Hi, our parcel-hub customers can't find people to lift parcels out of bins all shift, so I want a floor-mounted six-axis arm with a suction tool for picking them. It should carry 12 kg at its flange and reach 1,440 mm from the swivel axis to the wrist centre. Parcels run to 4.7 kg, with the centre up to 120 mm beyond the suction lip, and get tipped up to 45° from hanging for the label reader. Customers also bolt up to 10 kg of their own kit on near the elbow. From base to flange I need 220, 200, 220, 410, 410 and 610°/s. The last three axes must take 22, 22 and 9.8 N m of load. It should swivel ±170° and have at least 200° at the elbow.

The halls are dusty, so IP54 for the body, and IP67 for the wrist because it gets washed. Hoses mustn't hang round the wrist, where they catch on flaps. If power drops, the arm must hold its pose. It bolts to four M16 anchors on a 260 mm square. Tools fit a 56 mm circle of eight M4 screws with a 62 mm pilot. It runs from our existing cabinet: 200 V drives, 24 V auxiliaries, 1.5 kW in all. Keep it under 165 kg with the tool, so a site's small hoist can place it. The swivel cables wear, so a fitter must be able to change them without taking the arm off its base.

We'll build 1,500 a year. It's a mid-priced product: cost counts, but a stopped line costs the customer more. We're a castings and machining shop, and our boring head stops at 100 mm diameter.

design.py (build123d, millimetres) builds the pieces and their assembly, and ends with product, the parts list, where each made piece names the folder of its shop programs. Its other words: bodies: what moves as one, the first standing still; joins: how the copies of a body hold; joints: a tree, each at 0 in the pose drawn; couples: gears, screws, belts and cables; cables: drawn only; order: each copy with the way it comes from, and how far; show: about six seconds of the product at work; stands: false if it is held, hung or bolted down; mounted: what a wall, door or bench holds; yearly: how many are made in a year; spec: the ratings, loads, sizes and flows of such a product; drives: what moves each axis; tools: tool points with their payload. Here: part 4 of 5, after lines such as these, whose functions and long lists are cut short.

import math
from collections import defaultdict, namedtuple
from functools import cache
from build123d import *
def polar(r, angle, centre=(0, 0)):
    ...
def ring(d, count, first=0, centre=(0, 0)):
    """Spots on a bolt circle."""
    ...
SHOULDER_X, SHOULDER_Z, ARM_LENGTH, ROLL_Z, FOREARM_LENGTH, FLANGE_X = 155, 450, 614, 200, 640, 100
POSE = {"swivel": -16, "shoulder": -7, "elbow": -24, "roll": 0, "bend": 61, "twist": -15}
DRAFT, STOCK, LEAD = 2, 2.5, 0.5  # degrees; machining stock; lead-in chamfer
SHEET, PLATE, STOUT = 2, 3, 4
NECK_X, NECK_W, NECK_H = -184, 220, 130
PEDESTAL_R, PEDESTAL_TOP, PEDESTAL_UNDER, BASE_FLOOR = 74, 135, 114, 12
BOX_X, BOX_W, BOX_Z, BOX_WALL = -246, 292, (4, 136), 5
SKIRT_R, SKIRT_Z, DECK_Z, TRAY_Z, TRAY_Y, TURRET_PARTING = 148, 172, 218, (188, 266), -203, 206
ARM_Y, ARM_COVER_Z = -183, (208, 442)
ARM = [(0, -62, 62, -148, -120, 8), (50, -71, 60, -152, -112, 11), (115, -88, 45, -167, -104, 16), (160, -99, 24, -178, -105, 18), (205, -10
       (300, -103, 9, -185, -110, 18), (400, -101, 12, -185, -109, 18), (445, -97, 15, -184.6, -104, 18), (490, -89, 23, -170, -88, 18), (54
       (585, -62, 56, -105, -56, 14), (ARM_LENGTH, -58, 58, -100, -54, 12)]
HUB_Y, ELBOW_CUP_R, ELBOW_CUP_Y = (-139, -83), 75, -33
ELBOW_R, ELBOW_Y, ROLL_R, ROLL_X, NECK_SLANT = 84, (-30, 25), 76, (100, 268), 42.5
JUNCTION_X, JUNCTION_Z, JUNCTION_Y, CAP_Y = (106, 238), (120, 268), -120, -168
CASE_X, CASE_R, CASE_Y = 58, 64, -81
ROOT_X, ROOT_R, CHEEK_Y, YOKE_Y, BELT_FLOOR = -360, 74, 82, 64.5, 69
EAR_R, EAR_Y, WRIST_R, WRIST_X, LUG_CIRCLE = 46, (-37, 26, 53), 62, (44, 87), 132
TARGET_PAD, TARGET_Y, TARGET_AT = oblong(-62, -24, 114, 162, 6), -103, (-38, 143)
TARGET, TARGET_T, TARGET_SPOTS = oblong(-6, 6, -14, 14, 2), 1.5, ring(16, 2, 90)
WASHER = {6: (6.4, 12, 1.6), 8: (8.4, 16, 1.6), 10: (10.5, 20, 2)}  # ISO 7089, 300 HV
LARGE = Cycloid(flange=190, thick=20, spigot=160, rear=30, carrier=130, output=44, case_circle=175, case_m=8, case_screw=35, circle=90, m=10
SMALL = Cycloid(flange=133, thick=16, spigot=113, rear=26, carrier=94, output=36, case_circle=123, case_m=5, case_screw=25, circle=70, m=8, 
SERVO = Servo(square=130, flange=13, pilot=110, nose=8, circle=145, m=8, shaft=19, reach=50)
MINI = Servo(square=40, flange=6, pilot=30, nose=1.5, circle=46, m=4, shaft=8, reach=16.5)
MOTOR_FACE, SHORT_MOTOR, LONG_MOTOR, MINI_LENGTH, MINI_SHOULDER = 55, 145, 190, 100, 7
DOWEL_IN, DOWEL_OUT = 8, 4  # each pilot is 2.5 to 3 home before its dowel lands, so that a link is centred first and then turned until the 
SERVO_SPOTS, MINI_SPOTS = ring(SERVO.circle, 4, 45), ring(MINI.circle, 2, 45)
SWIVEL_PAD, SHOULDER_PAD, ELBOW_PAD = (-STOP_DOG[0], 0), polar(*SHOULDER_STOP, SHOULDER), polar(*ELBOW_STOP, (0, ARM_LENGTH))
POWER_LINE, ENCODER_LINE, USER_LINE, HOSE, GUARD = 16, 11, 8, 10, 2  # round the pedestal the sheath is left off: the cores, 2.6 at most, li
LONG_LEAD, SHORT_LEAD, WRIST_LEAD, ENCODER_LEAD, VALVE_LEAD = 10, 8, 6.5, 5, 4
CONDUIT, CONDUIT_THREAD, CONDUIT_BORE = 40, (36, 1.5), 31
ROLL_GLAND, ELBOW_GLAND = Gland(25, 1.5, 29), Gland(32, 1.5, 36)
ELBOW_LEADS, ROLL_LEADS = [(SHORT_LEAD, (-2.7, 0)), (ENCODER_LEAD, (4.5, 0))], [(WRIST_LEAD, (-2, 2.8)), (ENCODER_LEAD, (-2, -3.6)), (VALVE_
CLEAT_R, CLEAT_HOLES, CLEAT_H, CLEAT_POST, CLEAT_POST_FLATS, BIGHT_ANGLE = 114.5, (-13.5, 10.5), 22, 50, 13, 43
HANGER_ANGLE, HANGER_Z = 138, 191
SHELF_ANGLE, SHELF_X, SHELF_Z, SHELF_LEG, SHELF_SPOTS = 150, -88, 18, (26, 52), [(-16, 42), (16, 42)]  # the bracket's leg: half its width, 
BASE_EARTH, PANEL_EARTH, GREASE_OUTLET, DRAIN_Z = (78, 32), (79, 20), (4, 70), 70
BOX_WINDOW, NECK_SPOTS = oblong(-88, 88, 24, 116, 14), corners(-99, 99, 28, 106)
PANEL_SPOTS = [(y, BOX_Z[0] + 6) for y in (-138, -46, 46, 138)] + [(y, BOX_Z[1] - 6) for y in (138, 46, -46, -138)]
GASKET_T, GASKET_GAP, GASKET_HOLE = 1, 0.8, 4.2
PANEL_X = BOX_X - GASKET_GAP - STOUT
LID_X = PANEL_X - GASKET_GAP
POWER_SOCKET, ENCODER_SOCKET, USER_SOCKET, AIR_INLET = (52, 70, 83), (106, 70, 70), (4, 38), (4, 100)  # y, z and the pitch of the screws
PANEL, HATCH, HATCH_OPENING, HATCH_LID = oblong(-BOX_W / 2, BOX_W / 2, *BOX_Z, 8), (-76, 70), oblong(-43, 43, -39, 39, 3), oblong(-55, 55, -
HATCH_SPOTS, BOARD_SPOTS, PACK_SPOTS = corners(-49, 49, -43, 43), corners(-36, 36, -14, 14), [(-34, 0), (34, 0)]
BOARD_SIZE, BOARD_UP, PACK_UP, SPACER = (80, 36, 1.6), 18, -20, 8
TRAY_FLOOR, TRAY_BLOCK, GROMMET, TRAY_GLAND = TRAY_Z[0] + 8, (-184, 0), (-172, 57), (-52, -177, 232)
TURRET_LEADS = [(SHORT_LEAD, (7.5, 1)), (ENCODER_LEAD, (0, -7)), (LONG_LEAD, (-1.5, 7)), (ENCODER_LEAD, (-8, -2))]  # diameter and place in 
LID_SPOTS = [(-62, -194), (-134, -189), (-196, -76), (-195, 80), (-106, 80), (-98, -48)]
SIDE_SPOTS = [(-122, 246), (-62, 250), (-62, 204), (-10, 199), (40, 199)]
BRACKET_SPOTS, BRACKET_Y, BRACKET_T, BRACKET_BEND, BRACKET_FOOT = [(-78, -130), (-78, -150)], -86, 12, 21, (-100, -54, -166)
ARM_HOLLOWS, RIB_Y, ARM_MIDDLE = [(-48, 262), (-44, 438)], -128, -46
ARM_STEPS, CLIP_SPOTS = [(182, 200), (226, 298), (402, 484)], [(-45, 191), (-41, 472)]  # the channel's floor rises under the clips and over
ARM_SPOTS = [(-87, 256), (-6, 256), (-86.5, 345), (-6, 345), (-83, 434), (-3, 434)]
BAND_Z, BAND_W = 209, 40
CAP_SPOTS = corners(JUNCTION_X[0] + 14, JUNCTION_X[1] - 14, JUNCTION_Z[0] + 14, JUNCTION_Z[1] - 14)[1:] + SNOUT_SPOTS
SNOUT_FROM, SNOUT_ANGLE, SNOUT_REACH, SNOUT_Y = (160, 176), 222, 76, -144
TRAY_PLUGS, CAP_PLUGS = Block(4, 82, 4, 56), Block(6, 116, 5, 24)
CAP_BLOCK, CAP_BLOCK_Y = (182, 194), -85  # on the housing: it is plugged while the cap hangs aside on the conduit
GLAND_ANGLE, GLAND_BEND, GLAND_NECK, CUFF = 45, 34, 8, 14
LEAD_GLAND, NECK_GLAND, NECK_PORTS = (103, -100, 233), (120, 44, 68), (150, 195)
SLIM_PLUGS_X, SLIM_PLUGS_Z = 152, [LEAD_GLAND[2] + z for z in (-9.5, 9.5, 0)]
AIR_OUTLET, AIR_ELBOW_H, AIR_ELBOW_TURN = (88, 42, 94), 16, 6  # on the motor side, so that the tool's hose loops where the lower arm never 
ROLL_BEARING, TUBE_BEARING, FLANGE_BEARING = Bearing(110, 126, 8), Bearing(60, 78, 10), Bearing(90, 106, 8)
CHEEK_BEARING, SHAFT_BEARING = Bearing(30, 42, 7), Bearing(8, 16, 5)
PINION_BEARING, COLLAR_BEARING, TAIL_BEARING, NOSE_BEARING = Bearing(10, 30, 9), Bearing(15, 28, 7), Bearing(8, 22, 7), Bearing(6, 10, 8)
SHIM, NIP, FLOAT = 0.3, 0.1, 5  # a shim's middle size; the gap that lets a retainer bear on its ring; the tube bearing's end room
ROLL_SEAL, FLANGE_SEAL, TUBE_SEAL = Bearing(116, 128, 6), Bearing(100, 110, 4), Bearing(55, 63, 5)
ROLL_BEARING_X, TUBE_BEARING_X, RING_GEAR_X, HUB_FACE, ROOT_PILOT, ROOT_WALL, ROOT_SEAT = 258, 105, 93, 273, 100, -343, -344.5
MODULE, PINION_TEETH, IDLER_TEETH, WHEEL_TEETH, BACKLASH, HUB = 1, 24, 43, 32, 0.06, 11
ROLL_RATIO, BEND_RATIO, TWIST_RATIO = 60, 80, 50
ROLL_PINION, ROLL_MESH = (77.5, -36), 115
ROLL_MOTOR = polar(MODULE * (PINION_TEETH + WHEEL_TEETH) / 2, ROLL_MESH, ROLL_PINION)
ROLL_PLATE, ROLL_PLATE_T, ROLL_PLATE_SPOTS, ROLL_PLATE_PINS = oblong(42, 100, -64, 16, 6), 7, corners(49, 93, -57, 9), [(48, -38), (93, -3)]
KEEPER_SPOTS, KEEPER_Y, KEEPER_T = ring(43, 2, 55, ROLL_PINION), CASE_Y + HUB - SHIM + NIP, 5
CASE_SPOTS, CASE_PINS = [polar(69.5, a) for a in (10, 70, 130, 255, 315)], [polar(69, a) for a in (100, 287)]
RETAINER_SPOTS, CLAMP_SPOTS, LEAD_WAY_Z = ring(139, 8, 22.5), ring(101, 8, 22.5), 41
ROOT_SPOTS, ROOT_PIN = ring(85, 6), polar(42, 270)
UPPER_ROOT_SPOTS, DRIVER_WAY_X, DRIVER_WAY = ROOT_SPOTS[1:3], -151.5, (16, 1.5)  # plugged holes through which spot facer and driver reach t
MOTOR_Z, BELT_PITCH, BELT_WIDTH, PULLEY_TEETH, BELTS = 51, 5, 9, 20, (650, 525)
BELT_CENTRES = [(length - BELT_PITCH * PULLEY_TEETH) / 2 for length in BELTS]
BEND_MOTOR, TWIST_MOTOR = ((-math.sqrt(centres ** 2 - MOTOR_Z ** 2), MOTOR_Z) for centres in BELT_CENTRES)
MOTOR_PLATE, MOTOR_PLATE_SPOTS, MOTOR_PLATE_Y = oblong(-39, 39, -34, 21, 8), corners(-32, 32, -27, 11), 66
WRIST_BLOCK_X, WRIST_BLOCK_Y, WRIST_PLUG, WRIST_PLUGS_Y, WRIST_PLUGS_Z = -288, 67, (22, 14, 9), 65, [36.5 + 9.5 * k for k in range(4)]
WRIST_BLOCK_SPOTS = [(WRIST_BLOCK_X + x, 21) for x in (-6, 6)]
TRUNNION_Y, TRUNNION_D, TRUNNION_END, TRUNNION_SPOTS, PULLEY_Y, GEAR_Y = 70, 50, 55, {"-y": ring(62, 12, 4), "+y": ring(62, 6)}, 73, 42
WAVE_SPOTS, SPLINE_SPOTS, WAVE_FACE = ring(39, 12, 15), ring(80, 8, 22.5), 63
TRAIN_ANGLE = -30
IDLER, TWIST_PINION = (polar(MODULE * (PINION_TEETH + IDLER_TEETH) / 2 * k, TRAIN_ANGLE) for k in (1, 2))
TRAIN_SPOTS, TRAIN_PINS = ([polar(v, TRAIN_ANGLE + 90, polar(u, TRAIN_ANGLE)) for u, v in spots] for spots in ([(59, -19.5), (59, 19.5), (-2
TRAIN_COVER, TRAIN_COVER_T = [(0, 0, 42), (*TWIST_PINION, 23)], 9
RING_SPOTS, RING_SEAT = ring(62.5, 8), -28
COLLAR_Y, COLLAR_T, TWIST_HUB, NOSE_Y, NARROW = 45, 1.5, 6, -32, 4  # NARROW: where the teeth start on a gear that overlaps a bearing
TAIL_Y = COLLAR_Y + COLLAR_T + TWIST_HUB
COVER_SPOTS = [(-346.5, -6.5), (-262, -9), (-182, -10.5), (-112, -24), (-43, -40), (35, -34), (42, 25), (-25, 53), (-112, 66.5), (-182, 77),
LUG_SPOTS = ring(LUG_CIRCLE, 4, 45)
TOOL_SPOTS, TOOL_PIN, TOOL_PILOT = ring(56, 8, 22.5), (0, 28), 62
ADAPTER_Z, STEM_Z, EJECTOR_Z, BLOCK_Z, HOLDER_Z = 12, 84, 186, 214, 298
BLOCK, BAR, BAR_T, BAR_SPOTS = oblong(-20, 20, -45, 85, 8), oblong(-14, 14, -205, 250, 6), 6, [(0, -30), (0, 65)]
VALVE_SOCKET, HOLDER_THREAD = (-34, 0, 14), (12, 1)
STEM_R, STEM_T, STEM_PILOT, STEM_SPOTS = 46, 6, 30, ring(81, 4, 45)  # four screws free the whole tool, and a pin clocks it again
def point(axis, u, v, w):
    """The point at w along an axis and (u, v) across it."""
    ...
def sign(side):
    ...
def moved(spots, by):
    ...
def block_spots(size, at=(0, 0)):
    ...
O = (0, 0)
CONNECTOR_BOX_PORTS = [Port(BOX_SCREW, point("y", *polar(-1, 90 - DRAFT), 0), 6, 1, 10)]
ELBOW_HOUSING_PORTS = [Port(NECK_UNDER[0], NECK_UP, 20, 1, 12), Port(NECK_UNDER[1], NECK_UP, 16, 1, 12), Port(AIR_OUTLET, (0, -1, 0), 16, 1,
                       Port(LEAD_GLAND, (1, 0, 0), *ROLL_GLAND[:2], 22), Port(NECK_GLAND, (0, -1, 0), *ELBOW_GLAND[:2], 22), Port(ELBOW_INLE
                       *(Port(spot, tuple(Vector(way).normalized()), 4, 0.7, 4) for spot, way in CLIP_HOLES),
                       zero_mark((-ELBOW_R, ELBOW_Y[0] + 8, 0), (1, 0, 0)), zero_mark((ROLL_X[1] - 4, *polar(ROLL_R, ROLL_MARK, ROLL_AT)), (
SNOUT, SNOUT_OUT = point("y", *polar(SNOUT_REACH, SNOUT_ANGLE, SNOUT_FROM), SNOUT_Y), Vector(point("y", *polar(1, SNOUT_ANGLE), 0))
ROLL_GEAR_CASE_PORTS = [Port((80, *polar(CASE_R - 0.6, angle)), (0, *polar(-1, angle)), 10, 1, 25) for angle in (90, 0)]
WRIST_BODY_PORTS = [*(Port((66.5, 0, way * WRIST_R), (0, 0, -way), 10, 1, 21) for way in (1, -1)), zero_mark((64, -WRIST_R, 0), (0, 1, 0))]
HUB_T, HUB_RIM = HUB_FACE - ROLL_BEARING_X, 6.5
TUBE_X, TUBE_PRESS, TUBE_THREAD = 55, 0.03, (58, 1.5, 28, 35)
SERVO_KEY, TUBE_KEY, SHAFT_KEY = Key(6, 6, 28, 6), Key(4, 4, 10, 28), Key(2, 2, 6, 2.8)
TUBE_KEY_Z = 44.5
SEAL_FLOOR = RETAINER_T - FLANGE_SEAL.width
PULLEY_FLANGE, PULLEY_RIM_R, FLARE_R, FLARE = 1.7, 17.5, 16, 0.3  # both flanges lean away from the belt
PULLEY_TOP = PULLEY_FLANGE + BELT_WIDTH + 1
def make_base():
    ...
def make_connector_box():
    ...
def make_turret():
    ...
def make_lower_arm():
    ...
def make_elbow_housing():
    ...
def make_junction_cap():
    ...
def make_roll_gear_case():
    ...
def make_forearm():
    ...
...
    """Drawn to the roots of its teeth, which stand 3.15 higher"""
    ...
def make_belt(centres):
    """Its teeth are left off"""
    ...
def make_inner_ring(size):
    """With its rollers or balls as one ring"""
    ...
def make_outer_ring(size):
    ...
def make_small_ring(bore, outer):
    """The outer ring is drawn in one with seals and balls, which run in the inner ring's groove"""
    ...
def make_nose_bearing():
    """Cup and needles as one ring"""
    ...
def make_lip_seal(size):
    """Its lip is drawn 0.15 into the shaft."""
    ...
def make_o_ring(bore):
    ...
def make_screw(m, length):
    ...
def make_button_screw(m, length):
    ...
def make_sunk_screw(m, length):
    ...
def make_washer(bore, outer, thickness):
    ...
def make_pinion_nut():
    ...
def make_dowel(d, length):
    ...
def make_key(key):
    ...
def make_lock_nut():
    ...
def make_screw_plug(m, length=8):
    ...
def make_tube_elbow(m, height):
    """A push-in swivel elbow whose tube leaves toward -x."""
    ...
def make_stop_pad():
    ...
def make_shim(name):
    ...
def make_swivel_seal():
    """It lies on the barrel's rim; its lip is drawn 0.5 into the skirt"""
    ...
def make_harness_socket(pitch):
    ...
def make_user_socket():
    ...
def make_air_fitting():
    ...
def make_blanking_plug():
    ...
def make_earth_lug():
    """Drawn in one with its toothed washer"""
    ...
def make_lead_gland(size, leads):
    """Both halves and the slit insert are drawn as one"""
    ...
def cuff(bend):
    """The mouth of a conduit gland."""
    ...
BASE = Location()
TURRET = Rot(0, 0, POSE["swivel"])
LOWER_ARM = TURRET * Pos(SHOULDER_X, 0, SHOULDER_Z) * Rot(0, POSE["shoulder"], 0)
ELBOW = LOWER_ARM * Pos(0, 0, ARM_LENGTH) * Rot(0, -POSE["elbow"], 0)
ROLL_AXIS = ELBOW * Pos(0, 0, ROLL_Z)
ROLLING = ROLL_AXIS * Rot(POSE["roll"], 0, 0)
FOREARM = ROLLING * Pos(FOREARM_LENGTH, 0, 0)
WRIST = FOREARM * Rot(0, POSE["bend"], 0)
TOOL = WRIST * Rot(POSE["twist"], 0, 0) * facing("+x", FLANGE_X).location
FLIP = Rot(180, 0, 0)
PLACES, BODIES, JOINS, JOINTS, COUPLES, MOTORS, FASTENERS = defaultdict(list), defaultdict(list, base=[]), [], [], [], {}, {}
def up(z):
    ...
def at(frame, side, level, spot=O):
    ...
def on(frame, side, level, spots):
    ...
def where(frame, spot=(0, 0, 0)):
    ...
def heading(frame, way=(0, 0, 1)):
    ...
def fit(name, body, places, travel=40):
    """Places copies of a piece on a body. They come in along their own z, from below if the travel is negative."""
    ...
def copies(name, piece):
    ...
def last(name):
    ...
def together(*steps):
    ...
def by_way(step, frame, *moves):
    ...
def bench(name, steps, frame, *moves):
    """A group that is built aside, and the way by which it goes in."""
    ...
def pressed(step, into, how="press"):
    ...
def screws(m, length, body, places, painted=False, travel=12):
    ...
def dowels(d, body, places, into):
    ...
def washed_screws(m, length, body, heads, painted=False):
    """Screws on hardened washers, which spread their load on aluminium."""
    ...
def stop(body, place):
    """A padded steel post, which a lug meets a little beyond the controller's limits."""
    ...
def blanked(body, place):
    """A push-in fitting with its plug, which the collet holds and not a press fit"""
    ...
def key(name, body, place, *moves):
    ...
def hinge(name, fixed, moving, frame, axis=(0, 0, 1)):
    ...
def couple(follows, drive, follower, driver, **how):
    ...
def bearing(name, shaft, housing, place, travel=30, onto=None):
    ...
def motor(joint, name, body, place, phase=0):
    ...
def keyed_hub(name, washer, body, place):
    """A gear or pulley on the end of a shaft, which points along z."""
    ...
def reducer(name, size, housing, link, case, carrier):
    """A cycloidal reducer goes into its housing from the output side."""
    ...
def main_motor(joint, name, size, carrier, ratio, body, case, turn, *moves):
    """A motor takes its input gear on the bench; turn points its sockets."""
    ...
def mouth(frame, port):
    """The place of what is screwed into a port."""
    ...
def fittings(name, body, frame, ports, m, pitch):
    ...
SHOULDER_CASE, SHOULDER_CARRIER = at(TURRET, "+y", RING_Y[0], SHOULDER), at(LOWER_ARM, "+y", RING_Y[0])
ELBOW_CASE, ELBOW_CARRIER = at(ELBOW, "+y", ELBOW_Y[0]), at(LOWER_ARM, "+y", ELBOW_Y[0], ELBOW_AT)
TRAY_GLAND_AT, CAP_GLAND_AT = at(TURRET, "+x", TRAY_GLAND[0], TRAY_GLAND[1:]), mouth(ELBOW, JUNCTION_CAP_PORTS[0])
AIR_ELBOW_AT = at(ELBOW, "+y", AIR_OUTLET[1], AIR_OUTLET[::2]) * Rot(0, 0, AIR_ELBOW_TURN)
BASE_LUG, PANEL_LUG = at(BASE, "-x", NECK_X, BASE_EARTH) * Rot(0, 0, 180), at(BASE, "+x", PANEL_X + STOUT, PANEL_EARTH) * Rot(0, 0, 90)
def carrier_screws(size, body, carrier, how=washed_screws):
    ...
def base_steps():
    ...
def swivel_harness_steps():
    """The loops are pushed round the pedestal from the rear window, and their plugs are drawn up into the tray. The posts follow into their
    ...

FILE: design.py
def panel_steps():
    lid_at, squeeze = at(BASE, "+x", LID_X - PLATE, HATCH), (GASKET_T - GASKET_GAP) / 2
    board, pack = lid_at * Pos(0, BOARD_UP, PLATE), lid_at * Pos(0, PACK_UP, PLATE)
    lid = [fit("Battery lid", "base", lid_at), fit("Spacer", "base", on(board, "+z", 0, BOARD_SPOTS)), fit("Backup board", "base", board * up(SPACER)),
           screws(3, 6, "base", on(board, "+z", SPACER + BOARD_SIZE[2], BOARD_SPOTS)), fit("Battery pack", "base", pack), screws(3, 6, "base", on(pack, "+z", 3, PACK_SPOTS))]
    panel = [fit("Connector panel", "base", at(BASE, "+x", PANEL_X)), fit("User socket", "base", at(BASE, "-x", PANEL_X, USER_SOCKET)), fit("Air fitting", "base", at(BASE, "-x", PANEL_X, AIR_INLET)),
             *blanked("base", at(BASE, "-x", PANEL_X, GREASE_OUTLET)), fit("Earth lug", "base", PANEL_LUG), screws(4, 6, "base", PANEL_LUG * up(2))]
    for name, socket in (("Power socket", POWER_SOCKET), ("Encoder socket", ENCODER_SOCKET)):
        place = at(BASE, "-x", PANEL_X, socket)
        panel += [fit(name, "base", place), screws(4, 8, "base", on(place, "+z", 4, socket_spots(socket[2])))]
    return [by_way(fit("Connector box", "base", BASE), BASE, (-40, 0, 0)), screws(6, 16, "base", on(BASE, "-x", NECK_X - 5, NECK_SPOTS)),
            screws(6, 8, "base", mouth(BASE, *CONNECTOR_BOX_PORTS), True),
            fit("Earth lug", "base", BASE_LUG, 90), screws(4, 10, "base", BASE_LUG * up(2)), fit("Panel gasket", "base", at(BASE, "+x", BOX_X - GASKET_GAP - squeeze), -20),
            *bench("panel", panel, BASE, (-50, 0, 0)), screws(4, 10, "base", on(BASE, "-x", PANEL_X, PANEL_SPOTS)), fit("Lid gasket", "base", lid_at * up(PLATE - squeeze), -20),
            *bench("battery lid", lid, BASE, (-50, 0, 0)), screws(4, 8, "base", on(lid_at, "-z", 0, HATCH_SPOTS))]


def lower_arm_steps():
    plate = at(LOWER_ARM, "+y", TARGET_Y, TARGET_AT)
    return [by_way(fit("Lower arm", "lower arm", LOWER_ARM), LOWER_ARM, (0, -70, 0)), *carrier_screws(LARGE, "lower arm", SHOULDER_CARRIER),
            fit("Zeroing plate", "lower arm", plate, 20), fit("Plate screw", "lower arm", on(plate, "+z", TARGET_T, TARGET_SPOTS), 20),
            fit("Grease plug", "lower arm", [at(LOWER_ARM, "-y", row[3] + 1, (0, row[0])) for row in (ARM[0], ARM[-1])], 20),
            *stop("lower arm", at(LOWER_ARM, "+y", ELBOW_CUP_Y, ELBOW_PAD))]


def roll_pinion_steps():
    """The pinion takes its bearings on the bench and goes in between two shims; keeper, wheel and nut follow."""
    body, housing, width = "roll pinion", "elbow housing", PINION_BEARING.width
    place, keeper = at(ROLL_AXIS, "-y", CASE_Y + HUB, ROLL_PINION) * Rot(0, 0, ROLL_MESH), at(ROLL_AXIS, "-y", KEEPER_Y - NIP)
    hinge(body, housing, body, place)
    steps = [fit("Roll pinion", body, place), *(bearing("Pinion bearing", body, housing, place * up(-k * width), 40, "Roll pinion") for k in (2, 1)), key("Shaft key", body, place * up(HUB / 2))]
    return [fit("Pinion shim", housing, place * up(-2 * width - SHIM)), *bench(body, steps, place, (0, 0, 70)), fit("Pinion shim", housing, place),
            fit("Bearing keeper", housing, keeper), screws(4, 12, housing, on(keeper, "+z", KEEPER_T, KEEPER_SPOTS)), fit("Spur wheel", body, place), fit("Pinion nut", body, place * up(HUB), 10)]


def twist_pinion_steps():
    """The pinion takes a bearing from each end on the bench, and its nose finds the needle bearing."""
    body, place = "twist pinion", at(WRIST, "+y", 0, TWIST_PINION) * Rot(0, 0, 180 / PINION_TEETH - TRAIN_ANGLE)
    near, wheel = place * up(COLLAR_Y - COLLAR_BEARING.width), place * up(COLLAR_Y + COLLAR_T)
    hinge(body, "wrist", body, wheel)
    steps = [fit("Twist pinion", body, place), bearing("Collar bearing", body, "wrist", near, -90, "Twist pinion"), key("Shaft key", body, wheel * up(TWIST_HUB / 2), (20, 0, 0)),
             fit("Twist wheel", body, wheel), bearing("Tail bearing", body, "wrist", place * up(TAIL_Y), onto="Twist pinion")]
    return [pressed(fit("Nose bearing", "wrist", place * up(NOSE_Y - NOSE_BEARING.width), 100), "Wrist body"), fit("Collar shim", "wrist", near * up(-SHIM)),
            *bench(body, steps, place, (0, 0, 100)), fit("Tail shim", "wrist", place * up(TAIL_Y + TAIL_BEARING.width), 10)]


def roll_steps():
    body, hub_at = "elbow housing", at(ROLLING, "+x", ROLL_BEARING_X)
    hub = [fit("Roll hub", "forearm", hub_at), pressed(fit("Guide tube", "forearm", at(ROLLING, "+x", TUBE_X), -30), "Roll hub"), bearing("Roll bearing", "forearm", body, hub_at, -220),
           fit("Clamp ring", "forearm", hub_at * up(-5), -220), screws(4, 12, "forearm", on(hub_at, "-z", -5, CLAMP_SPOTS)),
           pressed(fit("Lead bush", "forearm", hub_at * up(-5), -20), "Clamp ring"), dowels(6, "forearm", on(hub_at, "+z", HUB_T - DOWEL_IN, [ROOT_PIN]), "Roll hub")]
    front, tube_key = at(ROLL_AXIS, "+x", ROLL_X[1]), at(ROLLING, "+x", TUBE_X + TUBE_KEY_Z)
    steps = [*bench("roll hub", hub, hub_at, (0, 0, 230)), fit("Roll retainer", body, front), screws(4, 16, body, on(front, "+z", 5.5, RETAINER_SPOTS)),
             pressed(fit("Roll seal", body, front * up(4), 20), "Roll retainer"), bearing("Tube bearing", "forearm", body, at(ROLLING, "+x", TUBE_BEARING_X), -70),
             fit("Roll ring shim", "forearm", at(ROLLING, "+x", TUBE_BEARING_X - SHIM), -60), key("Tube key", "forearm", tube_key, (3, 0, 0), (0, 0, -60)),
             fit("Roll ring gear", "forearm", at(ROLLING, "+x", RING_GEAR_X), -60), fit("Lock nut", "forearm", at(ROLLING, "+x", RING_GEAR_X - 8), -50)]
    motor_at = at(ROLL_AXIS, "-y", CASE_Y - ROLL_PLATE_T, ROLL_MOTOR)
    phase = ROLL_MESH + 180 / PINION_TEETH
    case = [fit("Roll gear case", body, ROLL_AXIS), pressed(fit("Tube seal", body, at(ROLL_AXIS, "-x", CASE_X + TUBE_SEAL.width), 20), "Roll gear case"),
            *fittings("Grease plug", body, ROLL_AXIS, ROLL_GEAR_CASE_PORTS, 10, 1), *roll_pinion_steps(),
            dowels(4, body, on(ROLL_AXIS, "-y", CASE_Y + 5.5, ROLL_PLATE_PINS), "Roll gear case"), fit("Roll motor plate", body, at(ROLL_AXIS, "-y", CASE_Y)),
            screws(4, 10, body, on(ROLL_AXIS, "-y", CASE_Y - 3, ROLL_PLATE_SPOTS)),
            *bench("roll motor", [motor("roll", "Wrist motor", body, motor_at, phase), *keyed_hub("Spur pinion", "Gear washer", "roll rotor", motor_at * Rot(0, 0, phase) * up(-MINI_SHOULDER) * FLIP)], motor_at, (0, 0, 40)),
            screws(4, 12, body, on(motor_at, "+z", MINI.flange, MINI_SPOTS))]
    couple("roll pinion", "roll", "Roll pinion-1", "Roll ring gear-1", ratio=ROLL_RATIO, unit=True)
    couple("roll rotor", "roll pinion", last("Spur pinion"), last("Spur wheel"), ratio=-WHEEL_TEETH / PINION_TEETH)
    return [*steps, dowels(4, body, on(ROLL_AXIS, "-x", ROLL_X[0] + 5.5, CASE_PINS), "Elbow housing"), *bench("roll gear case", case, ROLL_AXIS, (-70, 0, 0)),
            screws(5, 16, body, on(ROLL_AXIS, "-x", ROLL_X[0] - 8, CASE_SPOTS), True)]


def elbow_steps():
    body = "elbow housing"
    housing = [fit("Elbow housing", body, ELBOW), *reducer("Small", SMALL, body, "lower arm", ELBOW_CASE, ELBOW_CARRIER),
               *(step for name, m, pitch in (("Grease plug", 10, 1), ("User socket", 20, 1)) for step in fittings(name, body, ELBOW, ELBOW_HOUSING_PORTS, m, pitch)),
               *blanked(body, mouth(ELBOW, ELBOW_HOUSING_PORTS[1])), fit("Air elbow", body, AIR_ELBOW_AT, 20), *roll_steps(), fit("Lead gland", body, at(ELBOW, "-x", LEAD_GLAND[0], LEAD_GLAND[1:]), 20)]
    return [*bench("elbow", housing, ELBOW, (0, 70, 0)), *carrier_screws(SMALL, "lower arm", ELBOW_CARRIER),
            *main_motor("elbow", "Short motor", "Small", 1, SMALL.ratio, body, ELBOW_CASE, -90, (0, 0, 160)), fit("Twin lead gland", body, at(ELBOW, "+y", NECK_GLAND[1], NECK_GLAND[::2]), 20)]


def wrist_motor_at(side, spot):
    return at(FOREARM, side, sign(side) * MOTOR_PLATE_Y, spot) * FLIP


def belt_drive(joint, side, motor_spot):
    """A motor on its plate, two pulleys and the belt, all from the outside of one cheek. The motor's leads go in first, and are drawn to the plug window."""
    way, rotor, shaft = sign(side), joint + " rotor", joint + " input"
    motor_at = wrist_motor_at(side, motor_spot)
    plate = [motor(joint, "Wrist motor", "forearm", motor_at), fit("Motor plate", "forearm", at(FOREARM, "-y", way * (MOTOR_PLATE_Y + STOUT / 2) + STOUT / 2, motor_spot), -30 * way),
             screws(4, 10, "forearm", on(motor_at, "+z", MINI.flange, MINI_SPOTS))]
    driven = keyed_hub("Pulley", "Pulley cap", shaft, at(FOREARM, side, way * PULLEY_Y) * INPUT_PHASE[joint])
    driver = keyed_hub("Pulley", "Pulley cap", rotor, motor_at * up(-MINI_SHOULDER) * FLIP)
    middle = at(FOREARM, "-y", way * (PULLEY_Y + (PULLEY_FLANGE + PULLEY_TOP) / 2) + BELT_WIDTH / 2, [u / 2 for u in motor_spot])
    belt = fit(joint.title() + " belt", "forearm", middle * Rot(0, 0, math.degrees(math.atan2(*motor_spot[::-1]))), -20 * way)
    couple(rotor, shaft, *driver[1]["put"], *driven[1]["put"], belt=belt["put"][0])
    return [*bench(joint + " motor", plate, motor_at, (0, 0, -25), (-4, 0, 0), (0, 0, -105)),
            screws(4, 12, "forearm", on(FOREARM, side, way * (MOTOR_PLATE_Y + STOUT), moved(MOTOR_PLATE_SPOTS, motor_spot))),
            *driven[:2], *driver[:2], belt, *driven[2:], *driver[2:]]


def trunnion_steps(joint, side, inner_end):
    """A trunnion takes its two bearings and the input shaft on the bench, and goes through the cheek into the wrist."""
    cheek, shaft = at(FOREARM, side, 0), joint + " input"
    steps = [fit(joint.title() + " trunnion", "forearm", cheek * up(TRUNNION_END)), bearing("Shaft bearing", shaft, "forearm", cheek * up(TRUNNION_END), -20),
             fit("Input shaft", shaft, cheek * up(GEAR_Y) * INPUT_PHASE[joint], -50), fit("Bearing spacer", shaft, cheek * up(TRUNNION_END + SHAFT_BEARING.width)),
             bearing("Shaft bearing", shaft, "forearm", cheek * up(PULLEY_Y - SHAFT_BEARING.width), 20), *inner_end(shaft, cheek * up(GEAR_Y + HUB) * INPUT_PHASE[joint] * FLIP)]
    return [*bench(joint + " trunnion", steps, cheek, (0, 0, 60)), screws(4, 8, "forearm", on(cheek, "+z", PULLEY_Y, TRUNNION_SPOTS[side]))]


INPUT_PHASE = {"bend": Location(), "twist": Rot(0, 0, POSE["bend"] - TRAIN_ANGLE)}


def wrist_steps():
    front, bend_side, idler_at = at(WRIST, "+x", WRIST_X[1]), at(FOREARM, "-y", 0), at(WRIST, "+y", GEAR_Y, IDLER) * Rot(0, 0, -TRAIN_ANGLE)
    hinge("bend input", "forearm", "bend input", bend_side * up(PULLEY_Y))
    hinge("twist input", "wrist", "twist input", at(FOREARM, "+y", PULLEY_Y))  # its bearings sit in the forearm's trunnion, on the bend axis
    hinge("twist idler", "wrist", "twist idler", idler_at)
    flange = [fit("Flange", "flange", TOOL), bearing("Flange bearing", "flange", "wrist", TOOL * up(-23), -50), fit("Twist ring shim", "flange", TOOL * up(-23 - SHIM), -50),
              fit("Twist ring gear", "flange", TOOL, -50), screws(3, 12, "flange", on(TOOL, "-z", RING_SEAT, RING_SPOTS))]
    idler = [fit("Idler gear", "twist idler", idler_at), bearing("Shaft bearing", "twist idler", "wrist", idler_at * up(-SHAFT_BEARING.width), -20), bearing("Shaft bearing", "twist idler", "wrist", idler_at * up(HUB))]
    wrist = [fit("Wrist body", "wrist", WRIST), pressed(fit("Tube seal", "wrist", at(WRIST, "-x", 50.5), -50), "Wrist body"), *bench("flange", flange, TOOL, (0, 0, 70)),
             fit("Flange retainer", "wrist", front), screws(4, 12, "wrist", on(front, "+z", 4, LUG_SPOTS)), pressed(fit("Flange seal", "wrist", front * up(SEAL_FLOOR), 20), "Flange retainer"),
             *fittings("Grease plug", "wrist", WRIST, WRIST_BODY_PORTS, 10, 1), *twist_pinion_steps(),
             *bench("idler", idler, idler_at, (0, 0, 40)), fit("Shim", "wrist", idler_at * up(HUB + SHAFT_BEARING.width), 10),
             dowels(4, "wrist", on(WRIST, "+y", EAR_Y[2] - 5.5, TRAIN_PINS), "Wrist body"), fit("Gear cover", "wrist", at(WRIST, "-y", EAR_Y[2] + TRAIN_COVER_T), -30),
             screws(4, 10, "wrist", on(WRIST, "+y", EAR_Y[2] + 4, TRAIN_SPOTS)), bearing("Cheek bearing", "forearm", "wrist", at(WRIST, "+y", TRUNNION_END)),
             together(fit("Circular spline", "wrist", at(WRIST, "-y", 0)), fit("Flexspline", "forearm", bend_side), fit("Wave generator", "bend input", bend_side)),
             screws(4, 16, "wrist", on(WRIST, "-y", -44, SPLINE_SPOTS))]
    JOINS.append([last("Cheek bearing outer ring"), last("Gear cover"), "press"])
    couple("bend input", "bend", "Wave generator-1", "Circular spline-1", ratio=-BEND_RATIO - 1, unit=True)
    couple("twist pinion", "twist", "Twist pinion-1", "Twist ring gear-1", ratio=TWIST_RATIO, unit=True)
    couple("twist idler", "twist pinion", "Idler gear-1", "Twist wheel-1", ratio=-PINION_TEETH / IDLER_TEETH)
    steps = [*bench("wrist", wrist, FOREARM, (160, 0, 0)), *trunnion_steps("bend", "-y", lambda shaft, place: [key("Shaft key", shaft, place * up(HUB / 2))]),
             screws(4, 12, "forearm", on(bend_side, "+z", PULLEY_Y - 4.5, WAVE_SPOTS)), *trunnion_steps("twist", "+y", lambda shaft, place: keyed_hub("Spur pinion", "Gear washer", shaft, place))]
    couple("twist input", "twist idler", last("Spur pinion"), "Idler gear-1", ratio=-IDLER_TEETH / PINION_TEETH)
    return steps


def forearm_steps():
    steps = [by_way(fit("Forearm", "forearm", FOREARM), FOREARM, (30, 0, 0)), *washed_screws(6, 35, "forearm", on(FOREARM, "+x", ROOT_SEAT + WASHER[6][2], ROOT_SPOTS)),
             fit("Access plug", "forearm", on(FOREARM, "+x", DRIVER_WAY_X, UPPER_ROOT_SPOTS), 20), *wrist_steps(), *belt_drive("bend", "-y", BEND_MOTOR), *belt_drive("twist", "+y", TWIST_MOTOR),
             by_way(fit("Wrist plug block", "forearm", FOREARM), FOREARM, (0, 40, 0)), screws(4, 12, "forearm", on(FOREARM, "+y", WRIST_BLOCK_Y + 5, WRIST_BLOCK_SPOTS))]
    for name, side in (("Right side cover", "-y"), ("Left side cover", "+y")):
        way = sign(side)
        steps += [fit("Cover gasket", "forearm", at(FOREARM, "-y", way * (CHEEK_Y + GASKET_GAP / 2) + GASKET_T / 2), -20 * way),
                  by_way(fit(name, "forearm", FOREARM * Pos(0, way * (CHEEK_Y + GASKET_GAP), 0)), FOREARM, (0, 20 * way, 0)),
                  fit("Cover screw", "forearm", on(FOREARM, side, way * (CHEEK_Y + GASKET_GAP + 3), COVER_SPOTS), 20)]
    return steps


def dress_steps():
    """The fittings of the harness and the covers over it."""
    tray_block, cap_block, lid = at(TURRET, "+z", TRAY_FLOOR, TRAY_BLOCK), at(ELBOW, "-y", CAP_BLOCK_Y, CAP_BLOCK), TRAY_Z[1] + SHEET
    clips = on(LOWER_ARM, "-y", RIB_Y, CLIP_SPOTS)
    cap = [fit("Junction cap", "elbow housing", ELBOW), fit("Straight conduit gland", "elbow housing", CAP_GLAND_AT, 20)]
    return [fit("Tray plug block", "turret", tray_block, 90), screws(4, 12, "turret", on(tray_block, "+z", 5, block_spots(TRAY_PLUGS))), fit("Angled conduit gland", "turret", TRAY_GLAND_AT, 20),
            fit("Conduit clip", "lower arm", clips, 60), fit("Clip screw", "lower arm", [clip * up(4.5) for clip in clips], 60),
            fit("Cap plug block", "elbow housing", cap_block, 60), screws(5, 12, "elbow housing", on(cap_block, "+z", 5, block_spots(CAP_PLUGS))),
            *bench("junction cap", cap, ELBOW, (0, -40, 0)), screws(5, 12, "elbow housing", on(ELBOW, "-y", JUNCTION_Y - 5, CAP_SPOTS), True),
            fit("Tray lid", "turret", TURRET * up(TRAY_Z[1]), 20), screws(5, 10, "turret", on(TURRET, "+z", lid, LID_SPOTS), True),
            pressed(fit("Grommet", "turret", at(TURRET, "+z", TRAY_Z[1], GROMMET), 20), "Tray lid", "snap"),
            by_way(fit("Lifting bracket", "turret", TURRET), TURRET, (0, 0, 20), (-60, 0, 0)), screws(10, 30, "turret", on(TURRET, "+z", lid + BRACKET_T, BRACKET_SPOTS)),
            fit("Side plate", "turret", at(TURRET, "-y", TRAY_Y)), screws(5, 12, "turret", on(TURRET, "-y", TRAY_Y - STOUT, SIDE_SPOTS), True),
            fit("Arm cover", "lower arm", at(LOWER_ARM, "-y", ARM_Y)), screws(5, 10, "lower arm", on(LOWER_ARM, "-y", ARM_Y - SHEET, ARM_SPOTS), True),
            {"put": pressed(fit("Arm band", "lower arm", LOWER_ARM * up(BAND_Z)), "Lower arm", "tie")["put"], "in_place": "wound"}]  # it closes by hook and loop


def tool_steps():
    """Each pin stands out less than its pilot engages, so that the pilot leads."""
    return [pressed(fit("Tool pin", "flange", at(TOOL, "+z", -5.5, TOOL_PIN), 20), "Flange"), fit("Tool adapter", "flange", TOOL), screws(4, 12, "flange", on(TOOL, "+z", 6, TOOL_SPOTS)),
            pressed(fit("Tool pin", "flange", at(TOOL, "+z", ADAPTER_Z - 5, TOOL_PIN), 20), "Tool adapter"), fit("Tool stem", "flange", TOOL),
            screws(5, 16, "flange", on(TOOL, "+z", ADAPTER_Z + STEM_T, STEM_SPOTS)),
            fit("Ejector", "flange", TOOL * up(STEM_Z)), fit("Tool block", "flange", TOOL * up(EJECTOR_Z)), fit("Tool bar", "flange", TOOL * up(BLOCK_Z)),
            screws(5, 12, "flange", on(TOOL, "+z", BLOCK_Z + BAR_T, BAR_SPOTS)), fit("Cup holder", "flange", TOOL * up(BLOCK_Z)),
            together(fit("Cup plate", "flange", TOOL * up(HOLDER_Z)), pressed(fit("Suction cup", "flange", TOOL * up(HOLDER_Z)), "Cup plate", "glue"))]


ORDER = [*base_steps(), *swivel_harness_steps(), *panel_steps(), *lower_arm_steps(), *elbow_steps(), *forearm_steps(), *dress_steps(), *tool_steps()]


def cable(d, finish, *runs):
    """Each run is a body, its frame and points (x, y, z), which may go on with a direction."""
    spots = [(body, Vector(where(frame, spot[:3])), spot[3:] and heading(frame, spot[3:])) for body, frame, *points in runs for spot in points]
    through = []
    for k, (body, spot, way) in enumerate(spots):
        chords = [(b[1] - a[1]).normalized() for a, b in zip(spots[max(k - 1, 0):k + 1], spots[max(k, 1):k + 2])]
        through.append([body, list(spot), list((Vector(way) if way else sum(chords, Vector())).normalized())])
    return {"d": d, "finish": finish, "through": through}


def swivel_line(d, finish, side, hole, socket):
    """From the panel round the pedestal in a rolling loop, and up through the deck to the tray's plug block. From cleat to cleat a greased spring guard carries it."""
    r, (x, y) = CLEAT_R + CLEAT_HOLES[hole], polar(120, side * (176, 168)[hole])
    low, high, bight = BASE_FLOOR + (d + GUARD) / 2, HANGER_Z - CLEAT_POST - CLEAT_H / 2, BIGHT_ANGLE + side * POSE["swivel"] / 2

    def arc(angle, z, turn, rise=0):
        return (*polar(r, side * angle), z, *polar(turn, side * (angle + 90)), rise)

    lower = [*(arc(SHELF_ANGLE + end, SHELF_Z + STOUT + CLEAT_H / 2, -1) for end in (3, -3)), arc(105, low, -1), arc(75, low, -1)]
    lower += [arc(bight - math.degrees(out / r), (low + high) / 2 + z, z, out) for out, z in ring(high - low, 8, -90)[:4]]
    upper = [arc(angle, high, 1) for angle in (bight - side * POSE["swivel"], 85, 115, HANGER_ANGLE + 3)]
    bend = 3 * d + 2
    entry = (*polar(bend, -side * 90, polar(r + bend, side * (SHELF_ANGLE + 3))), lower[0][2] + 3, 1, 0, -0.15)
    return [cable(d, finish, ("base", BASE, (*socket, 1, 0, 0), entry, *lower), ("turret", TURRET, *upper, (x, y, 208, -0.3, 0, 1), (TRAY_BLOCK[0] + 16, y, 243, -1, 0, 0))),
            cable(d + GUARD, "steel", ("base", BASE, *lower), ("turret", TURRET, *upper))]


def conduit_lead(d, u, v):
    """The two ends of a lead that lies at (u, v) in the conduit: in the tray, and under the junction cap."""
    def in_tray(x, y, angle):
        return (*polar(u, angle + 90, (x, y)), TRAY_GLAND[2] + v, *polar(1, angle), 0)

    def in_snout(reach):
        return (*point("y", *polar(u, SNOUT_ANGLE + 90, polar(reach, SNOUT_ANGLE, SNOUT_FROM)), SNOUT_Y + v), *-SNOUT_OUT)

    plug = point("y", *polar(u, SNOUT_ANGLE + 90, polar(v, SNOUT_ANGLE, CAP_BLOCK)), CAP_BLOCK_Y - CAP_PLUGS.height)
    finish = GREY if d == HOSE else BLACK
    return [cable(d, finish, ("turret", TURRET, in_tray(TRAY_BLOCK[0] + 2, -34.5, -80), in_tray(-146, -140, -62), in_tray(-88, TRAY_GLAND[1], 0)),
                  ("turret", TRAY_GLAND_AT, (u, v, GLAND_NECK, 0, 0, 1)), ("turret", TRAY_GLAND_AT * cuff(GLAND_ANGLE), (u, v, -CUFF, 0, 0, 1), (u, v, 0, 0, 0, 1))),
            cable(d, finish, ("elbow housing", ELBOW, in_snout(SNOUT_REACH + GLAND_NECK + CUFF), in_snout(8), (*plug, 0, 1, 0)))]


def turret_lead(d, across, *onward):
    """From the tray's plug block up through the grommet to a socket of motor 1 or 2."""
    x, y = GROMMET[0] + across[0], GROMMET[1] + across[1]
    return cable(d, BLACK, ("turret", TURRET, (x - 8, 34.5, 242 - across[1], 0, 1, 0), (x, y, 265, 0, 0, 1), (x, y, 269, 0, 0, 1), *onward))

def wrist_lead(k, d, y):
    """From the cap's plug block in two loose turns round the guide tube, and through the hub at y to the wrist's plug block."""
    coil = [(124 + 7 * k + 4 * n, *polar(48, 135 - 45 * n)) for n in range(1, 16)]
    z = WRIST_PLUGS_Z[k]
    return cable(d, BLACK, ("elbow housing", ROLL_AXIS, (171 + 7 * k, CAP_BLOCK_Y, 20, 0, 1, 0), (152 + 7 * k, -46, 32), *coil[:7]),
                 ("forearm", ROLLING, *coil[8:], (246, y, LEAD_WAY_Z, 1, 0, 0), (299, y, LEAD_WAY_Z, 1, 0, 0)),
                 ("forearm", FOREARM, (-320, y + 21, (3 * LEAD_WAY_Z + z) / 4, 0, 1, (z - LEAD_WAY_Z) / 50), (-320, WRIST_PLUGS_Y - 21, (LEAD_WAY_Z + 3 * z) / 4, 0, 1, (z - LEAD_WAY_Z) / 50),
                  (WRIST_BLOCK_X - WRIST_PLUG[0] / 2, WRIST_PLUGS_Y, z, 1, 0, 0)))


def flying_lead(k, d, motor_at, outlet, *way):
    """From motor 5 or 6 to its plug."""
    return cable(d, BLACK, ("forearm", motor_at, (*outlet, 0, 0, 1), (*outlet[:2], MINI_LENGTH - 1, 0, 0, 1)),
                 ("forearm", FOREARM, *way, (WRIST_BLOCK_X + WRIST_PLUG[0] / 2, WRIST_PLUGS_Y, WRIST_PLUGS_Z[k], -1, 0, 0)))


def through_lead_gland(k):
    u, v = ROLL_LEADS[k][1]
    return [(SLIM_PLUGS_X, LEAD_GLAND[1], SLIM_PLUGS_Z[k], -1, 0, 0), *((LEAD_GLAND[0] + x, LEAD_GLAND[1] + u, LEAD_GLAND[2] - v, -1, 0, 0) for x in (9, -16))]


def round_twist_motor(z, rise):
    return (-203.5, -53, z, -1, 0, 0), (-216, -53, z, -1, 0, 0), (-237, -32, z, 0, 1, 0), (-237, 20, z + rise, 0, 1, 0)


BLACK, GREY, EARTH = "black rubber", "#8b8d90 plastic", "green yellow plastic"
BOARD_PLUGS_X = LID_X + SPACER + BOARD_SIZE[2] + 2
BEND_MOTOR_AT, TWIST_MOTOR_AT = wrist_motor_at("-y", BEND_MOTOR), wrist_motor_at("+y", TWIST_MOTOR)
# Round the hose lie the user line and the leads of motors 3 to 6: 28 across, and 47% of a fitting's bore.
ROUND_HOSE = (USER_LINE, ENCODER_LEAD, WRIST_LEAD, ENCODER_LEAD, SHORT_LEAD, ENCODER_LEAD, WRIST_LEAD, WRIST_LEAD, ENCODER_LEAD)
CABLES = [
    *swivel_line(POWER_LINE, BLACK, 1, 0, (PANEL_X + 16, *POWER_SOCKET[:2])), *swivel_line(ENCODER_LINE, BLACK, 1, 1, (PANEL_X + 16, ENCODER_SOCKET[0] - 10, ENCODER_SOCKET[1])),
    *swivel_line(HOSE, GREY, -1, 0, (PANEL_X + 12, *AIR_INLET)), *swivel_line(USER_LINE, BLACK, -1, 1, (PANEL_X + 10, *USER_SOCKET)),
    cable(3, EARTH, ("base", BASE, (PANEL_X + 16, 44, 44, 1, 0, 0), (-196, 38, 34)), ("base", BASE_LUG, (16, 0, 3, -1, 0, 0))),
    cable(3, EARTH, ("base", BASE, (PANEL_X + 16, 62, 92, 1, 0, 0), (PANEL_X + 32, 72, 78, 0, 0.5, -1), (PANEL_X + 18, 79, 57)), ("base", PANEL_LUG, (16, 0, 3, -1, 0, 0))),
    cable(10, "white plastic", ("base", BASE, (-24, 0, DRAIN_Z, -1, 0, 0), (-84, 0, DRAIN_Z, -1, 0, 0), (-170, 6, 71), (PANEL_X + 12, *GREASE_OUTLET, -1, 0, 0))),  # reducer 1's old grease
    cable(4, BLACK, ("base", BASE, (BOARD_PLUGS_X, HATCH[0] + 16, HATCH[1] + BOARD_UP + 9, 1, 0, 0), (-214, -34, 114), (-204, 50, 112), (-208, 96, 94), (PANEL_X + 16, 110, 88, -1, 0, 0))),
    *(cable(1.6, finish, ("base", BASE, (LID_X + 17, y, HATCH[1] + PACK_UP, 1, 0, 0), (-216, y, HATCH[1] + 3), (BOARD_PLUGS_X, y, HATCH[1] + BOARD_UP + 7, -1, 0, 0)))
      for finish, y in (("red plastic", HATCH[0] - 25), (BLACK, HATCH[0] - 27))),
    turret_lead(*TURRET_LEADS[0], (-128, 70, 322), (*polar(78, 135), 326, 1, -1, 0)), turret_lead(*TURRET_LEADS[1], (-125, 66, 348), (*polar(60, 135), 355, 1, -1, 0)),
    turret_lead(*TURRET_LEADS[2], (-132, 104, 308), (0, 128, 306), (105, 122, 318), (SHOULDER_X, 119, SHOULDER_Z - 78, 0, 0, 1)),
    turret_lead(*TURRET_LEADS[3], (-140, 112, 308), (0, 140, 306), (105, 147, 326), (SHOULDER_X, 148, SHOULDER_Z - 60, 0, 0, 1)),
    *(end for d, spot in ((HOSE, O), *zip(ROUND_HOSE, ring(20, len(ROUND_HOSE)))) for end in conduit_lead(d, *spot)),
    # The conduit bellies outward at both joints: so it is long enough where shoulder and elbow draw it straight.
    cable(CONDUIT, GREY, ("turret", TRAY_GLAND_AT * cuff(GLAND_ANGLE), (0, 0, 0, 0, 0, 1)), ("turret", TURRET, (46, -186, 300), (116, -212, 378)),
          ("lower arm", LOWER_ARM, (-22, -208, 10), (-30, -170, 104), *((x, RIB_Y - 25, z, 0, 0, 1) for x, z in CLIP_SPOTS), (-28, -166, 548), (14, -175, 608)),
          ("elbow housing", CAP_GLAND_AT * cuff(0), (0, 0, 0, 0, 0, -1))),
    *(cable(d, BLACK, ("elbow housing", ELBOW, (178 + off, CAP_BLOCK_Y, 166, 0, 1, 0), (168 + off, -44, 152), (156 + off, -16, 118), (134 + off, -8, 84), (NECK_GLAND[0] + off, 22, NECK_GLAND[2], 0, 1, 0),
                       (NECK_GLAND[0] + off, 60, NECK_GLAND[2], 0, 1, 0), (120 + off, y - 20, 28), (x, y, 0, -1, 0, 0))) for (d, (off, _)), (x, y) in zip(ELBOW_LEADS, ((78, 124), (60, 153)))),
    *(cable(d, BLACK, ("elbow housing", ELBOW, *through_lead_gland(k), (62, -126, 234 - v, 0, -1, 0),
                       *((ROLL_MOTOR[0] + POWER_OUTLET[0], y, ROLL_Z + ROLL_MOTOR[1] + z, 0, 0, -1) for z in (14, top))))
      for k, ((d, (u, v)), (y, top)) in enumerate(zip(ROLL_LEADS, ((-162, 11), (-180, -1))))),
    wrist_lead(0, ENCODER_LEAD, 9.5), wrist_lead(1, WRIST_LEAD, 3.3), wrist_lead(2, ENCODER_LEAD, -2.8), wrist_lead(3, WRIST_LEAD, -9),
    flying_lead(0, ENCODER_LEAD, TWIST_MOTOR_AT, ENCODER_OUTLET, *round_twist_motor(MOTOR_Z - 6, -8)), flying_lead(1, WRIST_LEAD, BEND_MOTOR_AT, POWER_OUTLET),
    flying_lead(2, ENCODER_LEAD, BEND_MOTOR_AT, ENCODER_OUTLET), flying_lead(3, WRIST_LEAD, TWIST_MOTOR_AT, POWER_OUTLET, *round_twist_motor(MOTOR_Z + 6, 8)),
    cable(USER_LINE, BLACK, ("elbow housing", ELBOW, (176, CAP_BLOCK_Y, 150, 0, 1, 0), (172, -40, 146)), ("elbow housing", mouth(ELBOW, ELBOW_HOUSING_PORTS[0]), (0, 0, -10, 0, 0, 1))),
    cable(HOSE, GREY, ("elbow housing", ELBOW, (191, CAP_BLOCK_Y, 150, 0, 1, 0), (186, -42, 146)), ("elbow housing", mouth(ELBOW, ELBOW_HOUSING_PORTS[1]), (0, 0, -12, 0, 0, 1))),
    cable(HOSE, GREY, ("elbow housing", ELBOW, (170, CAP_BLOCK_Y, 158, 0, 1, 0), (155, -48, 146), (110, -17, 110)), ("elbow housing", AIR_ELBOW_AT, (0, 0, -10, 0, 0, 1))),
    cable(HOSE, GREY, ("elbow housing", AIR_ELBOW_AT, (-24, 0, AIR_ELBOW_H, -1, 0, 0)), ("elbow housing", ELBOW, (-25, 46, 98), (-72, 30, 120), (-72, 16, 170), (-22, 4, 198), (TUBE_X, 0, ROLL_Z, 1, 0, 0)),
          ("forearm", FOREARM, (ROOT_X, 0, 0, 1, 0, 0), (-70, 0, 0, 1, 0, 0)), ("wrist", WRIST, (60, 0, 0, 1, 0, 0)), ("flange", TOOL, (0, 0, STEM_Z - 12))),
    cable(VALVE_LEAD, GREY, ("elbow housing", ELBOW, *through_lead_gland(2), (38, -70, 226), (26, -32, 210), (TUBE_X, -7.3, ROLL_Z, 1, 0, 0)),
          ("forearm", FOREARM, (ROOT_X, -7.3, 0, 1, 0, 0), (-70, -7.3, 0, 1, 0, 0)), ("wrist", WRIST, (60, -7.3, 0, 1, 0, 0)),
          ("flange", TOOL, (-7.1, 0, 0, 0, 0, 1), (-7.1, 0, 30, 0, 0, 1), (-23, 0, 46, -1, 0, 0), (-40, 0, 62, 0, 0, 1), (*VALVE_SOCKET[:2], STEM_Z + VALVE_SOCKET[2], 0, 0, 1)))]


if __name__ == "__main__":
    assembly = Compound(children=[
        *copies("Base", make_base()),  # Base
        *copies("Turret", make_turret()),  # Turret
        *copies("Connector box", make_connector_box()),  # Connector box
        *copies("Lower arm", make_lower_arm()),  # Lower arm
        *copies("Elbow housing", make_elbow_housing()),  # Elbow housing
        *copies("Junction cap", make_junction_cap()),  # Junction cap
        *copies("Roll gear case", make_roll_gear_case()),  # Roll gear case
        *copies("Forearm", make_forearm()),  # Forearm
        *copies("Right side cover", make_right_side_cover()),  # Right side cover
        *copies("Left side cover", make_left_side_cover()),  # Left side cover
        *copies("Wrist body", make_wrist_body()),  # Wrist body
        *copies("Connector panel", make_connector_panel()),  # Connector panel
        *copies("Battery lid", make_battery_lid()),  # Battery lid
        *copies("Tray lid", make_tray_lid()),  # Tray lid
        *copies("Side plate", make_side_plate()),  # Side plate
        *copies("Arm cover", make_arm_cover()),  # Arm cover
        *copies("Zeroing plate", make_zeroing_plate()),  # Zeroing plate
        *copies("Lifting bracket", make_lifting_bracket()),  # Lifting bracket
        *copies("Cleat bracket", make_cleat_bracket()),  # Cleat bracket
        *copies("Motor plate", make_motor_plate()),  # Motor plate
        *copies("Bearing keeper", make_bearing_keeper()),  # Bearing keeper
        *copies("Cover gasket", make_cover_gasket()),  # Cover gasket
        *copies("Panel gasket", make_panel_gasket()),  # Panel gasket
        *copies("Lid gasket", make_lid_gasket()),  # Lid gasket
        *copies("Roll motor plate", make_roll_motor_plate()),  # Roll motor plate
        *copies("Gear cover", make_gear_cover()),  # Gear cover
        *copies("Roll retainer", make_roll_retainer()),  # Roll retainer
        *copies("Flange retainer", make_flange_retainer()),  # Flange retainer
        *copies("Pulley", make_pulley()),  # Pulley
        *copies("Pulley cap", make_pulley_cap()),  # Pulley cap
        *copies("Stop dog", make_stop_dog()),  # Stop dog
        *copies("Stop post", make_stop_post()),  # Stop post
        *copies("Swivel post", make_swivel_post()),  # Swivel post
        *copies("Bearing spacer", make_bearing_spacer()),  # Bearing spacer
        *copies("Roll hub", make_roll_hub()),  # Roll hub
        *copies("Clamp ring", make_clamp_ring()),  # Clamp ring
        *copies("Guide tube", make_guide_tube()),  # Guide tube
        *copies("Flange", make_flange()),  # Flange
        *copies("Bend trunnion", make_bend_trunnion()),  # Bend trunnion
        *copies("Twist trunnion", make_twist_trunnion()),  # Twist trunnion
        *copies("Input shaft", make_input_shaft()),  # Input shaft
        *copies("Gear washer", make_gear_washer()),  # Gear washer
        *copies("Spur pinion", make_spur_pinion()),  # Spur pinion
        *copies("Spur wheel", make_spur_wheel()),  # Spur wheel
        *copies("Twist wheel", make_twist_wheel()),  # Twist wheel
        *copies("Idler gear", make_idler_gear()),  # Idler gear
        *copies("Backup board", make_backup_board()),  # Backup board
        *copies("Tool adapter", make_tool_adapter()),  # Tool adapter
        *copies("Tool stem", make_tool_stem()),  # Tool stem
        *copies("Tool block", make_tool_block()),  # Tool block
        *copies("Tool bar", make_tool_bar()),  # Tool bar
        *copies("Short motor stator", make_motor_stator(SERVO, SHORT_MOTOR)),  # Short motor stator
        *copies("Short motor rotor", make_motor_rotor(SERVO, SHORT_MOTOR)),  # Short motor rotor
        *copies("Short motor brake", make_motor_brake(SERVO, SHORT_MOTOR)),  # Short motor brake
        *copies("Short motor encoder", make_motor_encoder(SERVO, SHORT_MOTOR)),  # Short motor encoder
        *copies("Long motor stator", make_motor_stator(SERVO, LONG_MOTOR)),  # Long motor stator
        *copies("Long motor rotor", make_motor_rotor(SERVO, LONG_MOTOR)),  # Long motor rotor
        *copies("Long motor brake", make_motor_brake(SERVO, LONG_MOTOR)),  # Long motor brake
        *copies("Long motor encoder", make_motor_encoder(SERVO, LONG_MOTOR)),  # Long motor encoder
        *copies("Wrist motor stator", make_motor_stator(MINI, MINI_LENGTH)),  # Wrist motor stator
        *copies("Wrist motor rotor", make_motor_rotor(MINI, MINI_LENGTH)),  # Wrist motor rotor
        *copies("Wrist motor brake", make_motor_brake(MINI, MINI_LENGTH)),  # Wrist motor brake
        *copies("Wrist motor encoder", make_motor_encoder(MINI, MINI_LENGTH)),  # Wrist motor encoder
        *copies("Large reducer case", make_reducer_case(LARGE)),  # Large reducer case
        *copies("Large reducer carrier", make_reducer_carrier(LARGE)),  # Large reducer carrier
        *copies("Large input gear", make_input_gear()),  # Large input gear
        *copies("Small reducer case", make_reducer_case(SMALL)),  # Small reducer case
        *copies("Small reducer carrier", make_reducer_carrier(SMALL)),  # Small reducer carrier
        *copies("Small input gear", make_input_gear()),  # Small input gear
        *copies("Circular spline", make_circular_spline()),  # Circular spline
        *copies("Flexspline", make_flexspline()),  # Flexspline
        *copies("Wave generator", make_wave_generator()),  # Wave generator
        *copies("Roll pinion", make_roll_pinion()),  # Roll pinion
        *copies("Roll ring gear", make_roll_ring_gear()),  # Roll ring gear
        *copies("Twist pinion", make_twist_pinion()),  # Twist pinion
        *copies("Twist ring gear", make_twist_ring_gear()),  # Twist ring gear
        *copies("Roll bearing inner ring", make_inner_ring(ROLL_BEARING)),  # Roll bearing inner ring
        *copies("Roll bearing outer ring", make_outer_ring(ROLL_BEARING)),  # Roll bearing outer ring
        *copies("Flange bearing inner ring", make_inner_ring(FLANGE_BEARING)),  # Flange bearing inner ring
        *copies("Flange bearing outer ring", make_outer_ring(FLANGE_BEARING)),  # Flange bearing outer ring
        *copies("Tube bearing inner ring", make_inner_ring(TUBE_BEARING)),  # Tube bearing inner ring
        *copies("Tube bearing outer ring", make_outer_ring(TUBE_BEARING)),  # Tube bearing outer ring
        *copies("Cheek bearing inner ring", make_inner_ring(CHEEK_BEARING)),  # Cheek bearing inner ring
        *copies("Cheek bearing outer ring", make_outer_ring(CHEEK_BEARING)),  # Cheek bearing outer ring
        *copies("Pinion bearing inner ring", make_inner_ring(PINION_BEARING)),  # Pinion bearing inner ring
        *copies("Pinion bearing outer ring", make_outer_ring(PINION_BEARING)),  # Pinion bearing outer ring
        *copies("Collar bearing inner ring", make_inner_ring(COLLAR_BEARING)),  # Collar bearing inner ring
        *copies("Collar bearing outer ring", make_outer_ring(COLLAR_BEARING)),  # Collar bearing outer ring
        *copies("Tail bearing inner ring", make_inner_ring(TAIL_BEARING)),  # Tail bearing inner ring
        *copies("Tail bearing outer ring", make_outer_ring(TAIL_BEARING)),  # Tail bearing outer ring
        *copies("Nose bearing", make_nose_bearing()),  # Nose bearing
        *copies("Shaft bearing inner ring", make_small_ring(8, 10.6)),  # Shaft bearing inner ring
        *copies("Shaft bearing outer ring", make_small_ring(13.4, 16)),  # Shaft bearing outer ring
        *copies("Bend belt", make_belt(BELT_CENTRES[0])),  # Bend belt
        *copies("Twist belt", make_belt(BELT_CENTRES[1])),  # Twist belt
        *copies("Roll seal", make_lip_seal(ROLL_SEAL)),  # Roll seal
        *copies("Flange seal", make_lip_seal(FLANGE_SEAL)),  # Flange seal
        *copies("Tube seal", make_lip_seal(TUBE_SEAL)),  # Tube seal
        *copies("O-ring 44", make_o_ring(44)),  # O-ring 44
        *copies("O-ring 106", make_o_ring(106)),  # O-ring 106
        *copies("O-ring 109", make_o_ring(109)),  # O-ring 109
        *copies("O-ring 156", make_o_ring(156)),  # O-ring 156
        *copies("Motor key", make_key(SERVO_KEY)),  # Motor key
        *copies("Tube key", make_key(TUBE_KEY)),  # Tube key
        *copies("Shaft key", make_key(SHAFT_KEY)),  # Shaft key
        *copies("Screw M8x35", make_screw(8, 35)),  # Screw M8x35
        *copies("Screw M6x50", make_screw(6, 50)),  # Screw M6x50
        *copies("Painted screw M10x30", make_screw(10, 30)),  # Painted screw M10x30
        *copies("Screw M6x40", make_screw(6, 40)),  # Screw M6x40
        *copies("Screw M8x25", make_screw(8, 25)),  # Screw M8x25
        *copies("Screw M3x6", make_screw(3, 6)),  # Screw M3x6
        *copies("Screw M4x6", make_screw(4, 6)),  # Screw M4x6
        *copies("Screw M4x8", make_screw(4, 8)),  # Screw M4x8
        *copies("Screw M6x16", make_screw(6, 16)),  # Screw M6x16
        *copies("Painted screw M6x8", make_screw(6, 8)),  # Painted screw M6x8
        *copies("Screw M4x10", make_screw(4, 10)),  # Screw M4x10
        *copies("Screw M5x25", make_screw(5, 25)),  # Screw M5x25
        *copies("Screw M4x12", make_screw(4, 12)),  # Screw M4x12
        *copies("Screw M4x16", make_screw(4, 16)),  # Screw M4x16
        *copies("Painted screw M5x16", make_screw(5, 16)),  # Painted screw M5x16
        *copies("Painted screw M8x35", make_screw(8, 35)),  # Painted screw M8x35
        *copies("Screw M6x30", make_screw(6, 30)),  # Screw M6x30
        *copies("Screw M6x35", make_screw(6, 35)),  # Screw M6x35
        *copies("Screw M3x12", make_screw(3, 12)),  # Screw M3x12
        *copies("Painted screw M5x12", make_screw(5, 12)),  # Painted screw M5x12
        *copies("Painted screw M5x10", make_screw(5, 10)),  # Painted screw M5x10
        *copies("Screw M10x30", make_screw(10, 30)),  # Screw M10x30
        *copies("Screw M5x12", make_screw(5, 12)),  # Screw M5x12
        *copies("Screw M5x16", make_screw(5, 16)),  # Screw M5x16
        *copies("Cover screw", make_button_screw(4, 10)),  # Cover screw
        *copies("Plate screw", make_button_screw(4, 8)),  # Plate screw
        *copies("End screw", make_sunk_screw(3, 8)),  # End screw
        *copies("Clip screw", make_sunk_screw(5, 12)),  # Clip screw
        *copies("Set screw", make_screw_plug(6, 16)),  # Set screw
        *copies("Dowel 4", make_dowel(4, 10)),  # Dowel 4
        *copies("Dowel 6", make_dowel(6, DOWEL_IN + DOWEL_OUT)),  # Dowel 6
        *copies("Tool pin", make_dowel(4, 8)),  # Tool pin
        *copies("Washer M6", make_washer(*WASHER[6])),  # Washer M6
        *copies("Washer M8", make_washer(*WASHER[8])),  # Washer M8
        *copies("Washer M10", make_washer(*WASHER[10])),  # Washer M10
        *copies("Pinion nut", make_pinion_nut()),  # Pinion nut
        *copies("Lock nut", make_lock_nut()),  # Lock nut
        *copies("Grease plug", make_screw_plug(10)),  # Grease plug
        *copies("Access plug", make_screw_plug(DRIVER_WAY[0])),  # Access plug
        *copies("Grease elbow", make_tube_elbow(10, PEDESTAL_UNDER - STOCK - DRAIN_Z)),  # Grease elbow
        *copies("Air elbow", make_tube_elbow(16, AIR_ELBOW_H)),  # Air elbow
        *copies("Stop pad", make_stop_pad()),  # Stop pad
        *copies("Swivel seal", make_swivel_seal()),  # Swivel seal
        *copies("Shim", make_shim("Shim")),  # Shim
        *copies("Pinion shim", make_shim("Pinion shim")),  # Pinion shim
        *copies("Collar shim", make_shim("Collar shim")),  # Collar shim
        *copies("Tail shim", make_shim("Tail shim")),  # Tail shim
        *copies("Roll ring shim", make_shim("Roll ring shim")),  # Roll ring shim
        *copies("Twist ring shim", make_shim("Twist ring shim")),  # Twist ring shim
        *copies("Blanking plug", make_blanking_plug()),  # Blanking plug
        *copies("Earth lug", make_earth_lug()),  # Earth lug
        *copies("Power socket", make_harness_socket(POWER_SOCKET[2])),  # Power socket
        *copies("Encoder socket", make_harness_socket(ENCODER_SOCKET[2])),  # Encoder socket
        *copies("User socket", make_user_socket()),  # User socket
        *copies("Air fitting", make_air_fitting()),  # Air fitting
        *copies("Lead gland", make_lead_gland(ROLL_GLAND, ROLL_LEADS)),  # Lead gland
        *copies("Twin lead gland", make_lead_gland(ELBOW_GLAND, ELBOW_LEADS)),  # Twin lead gland
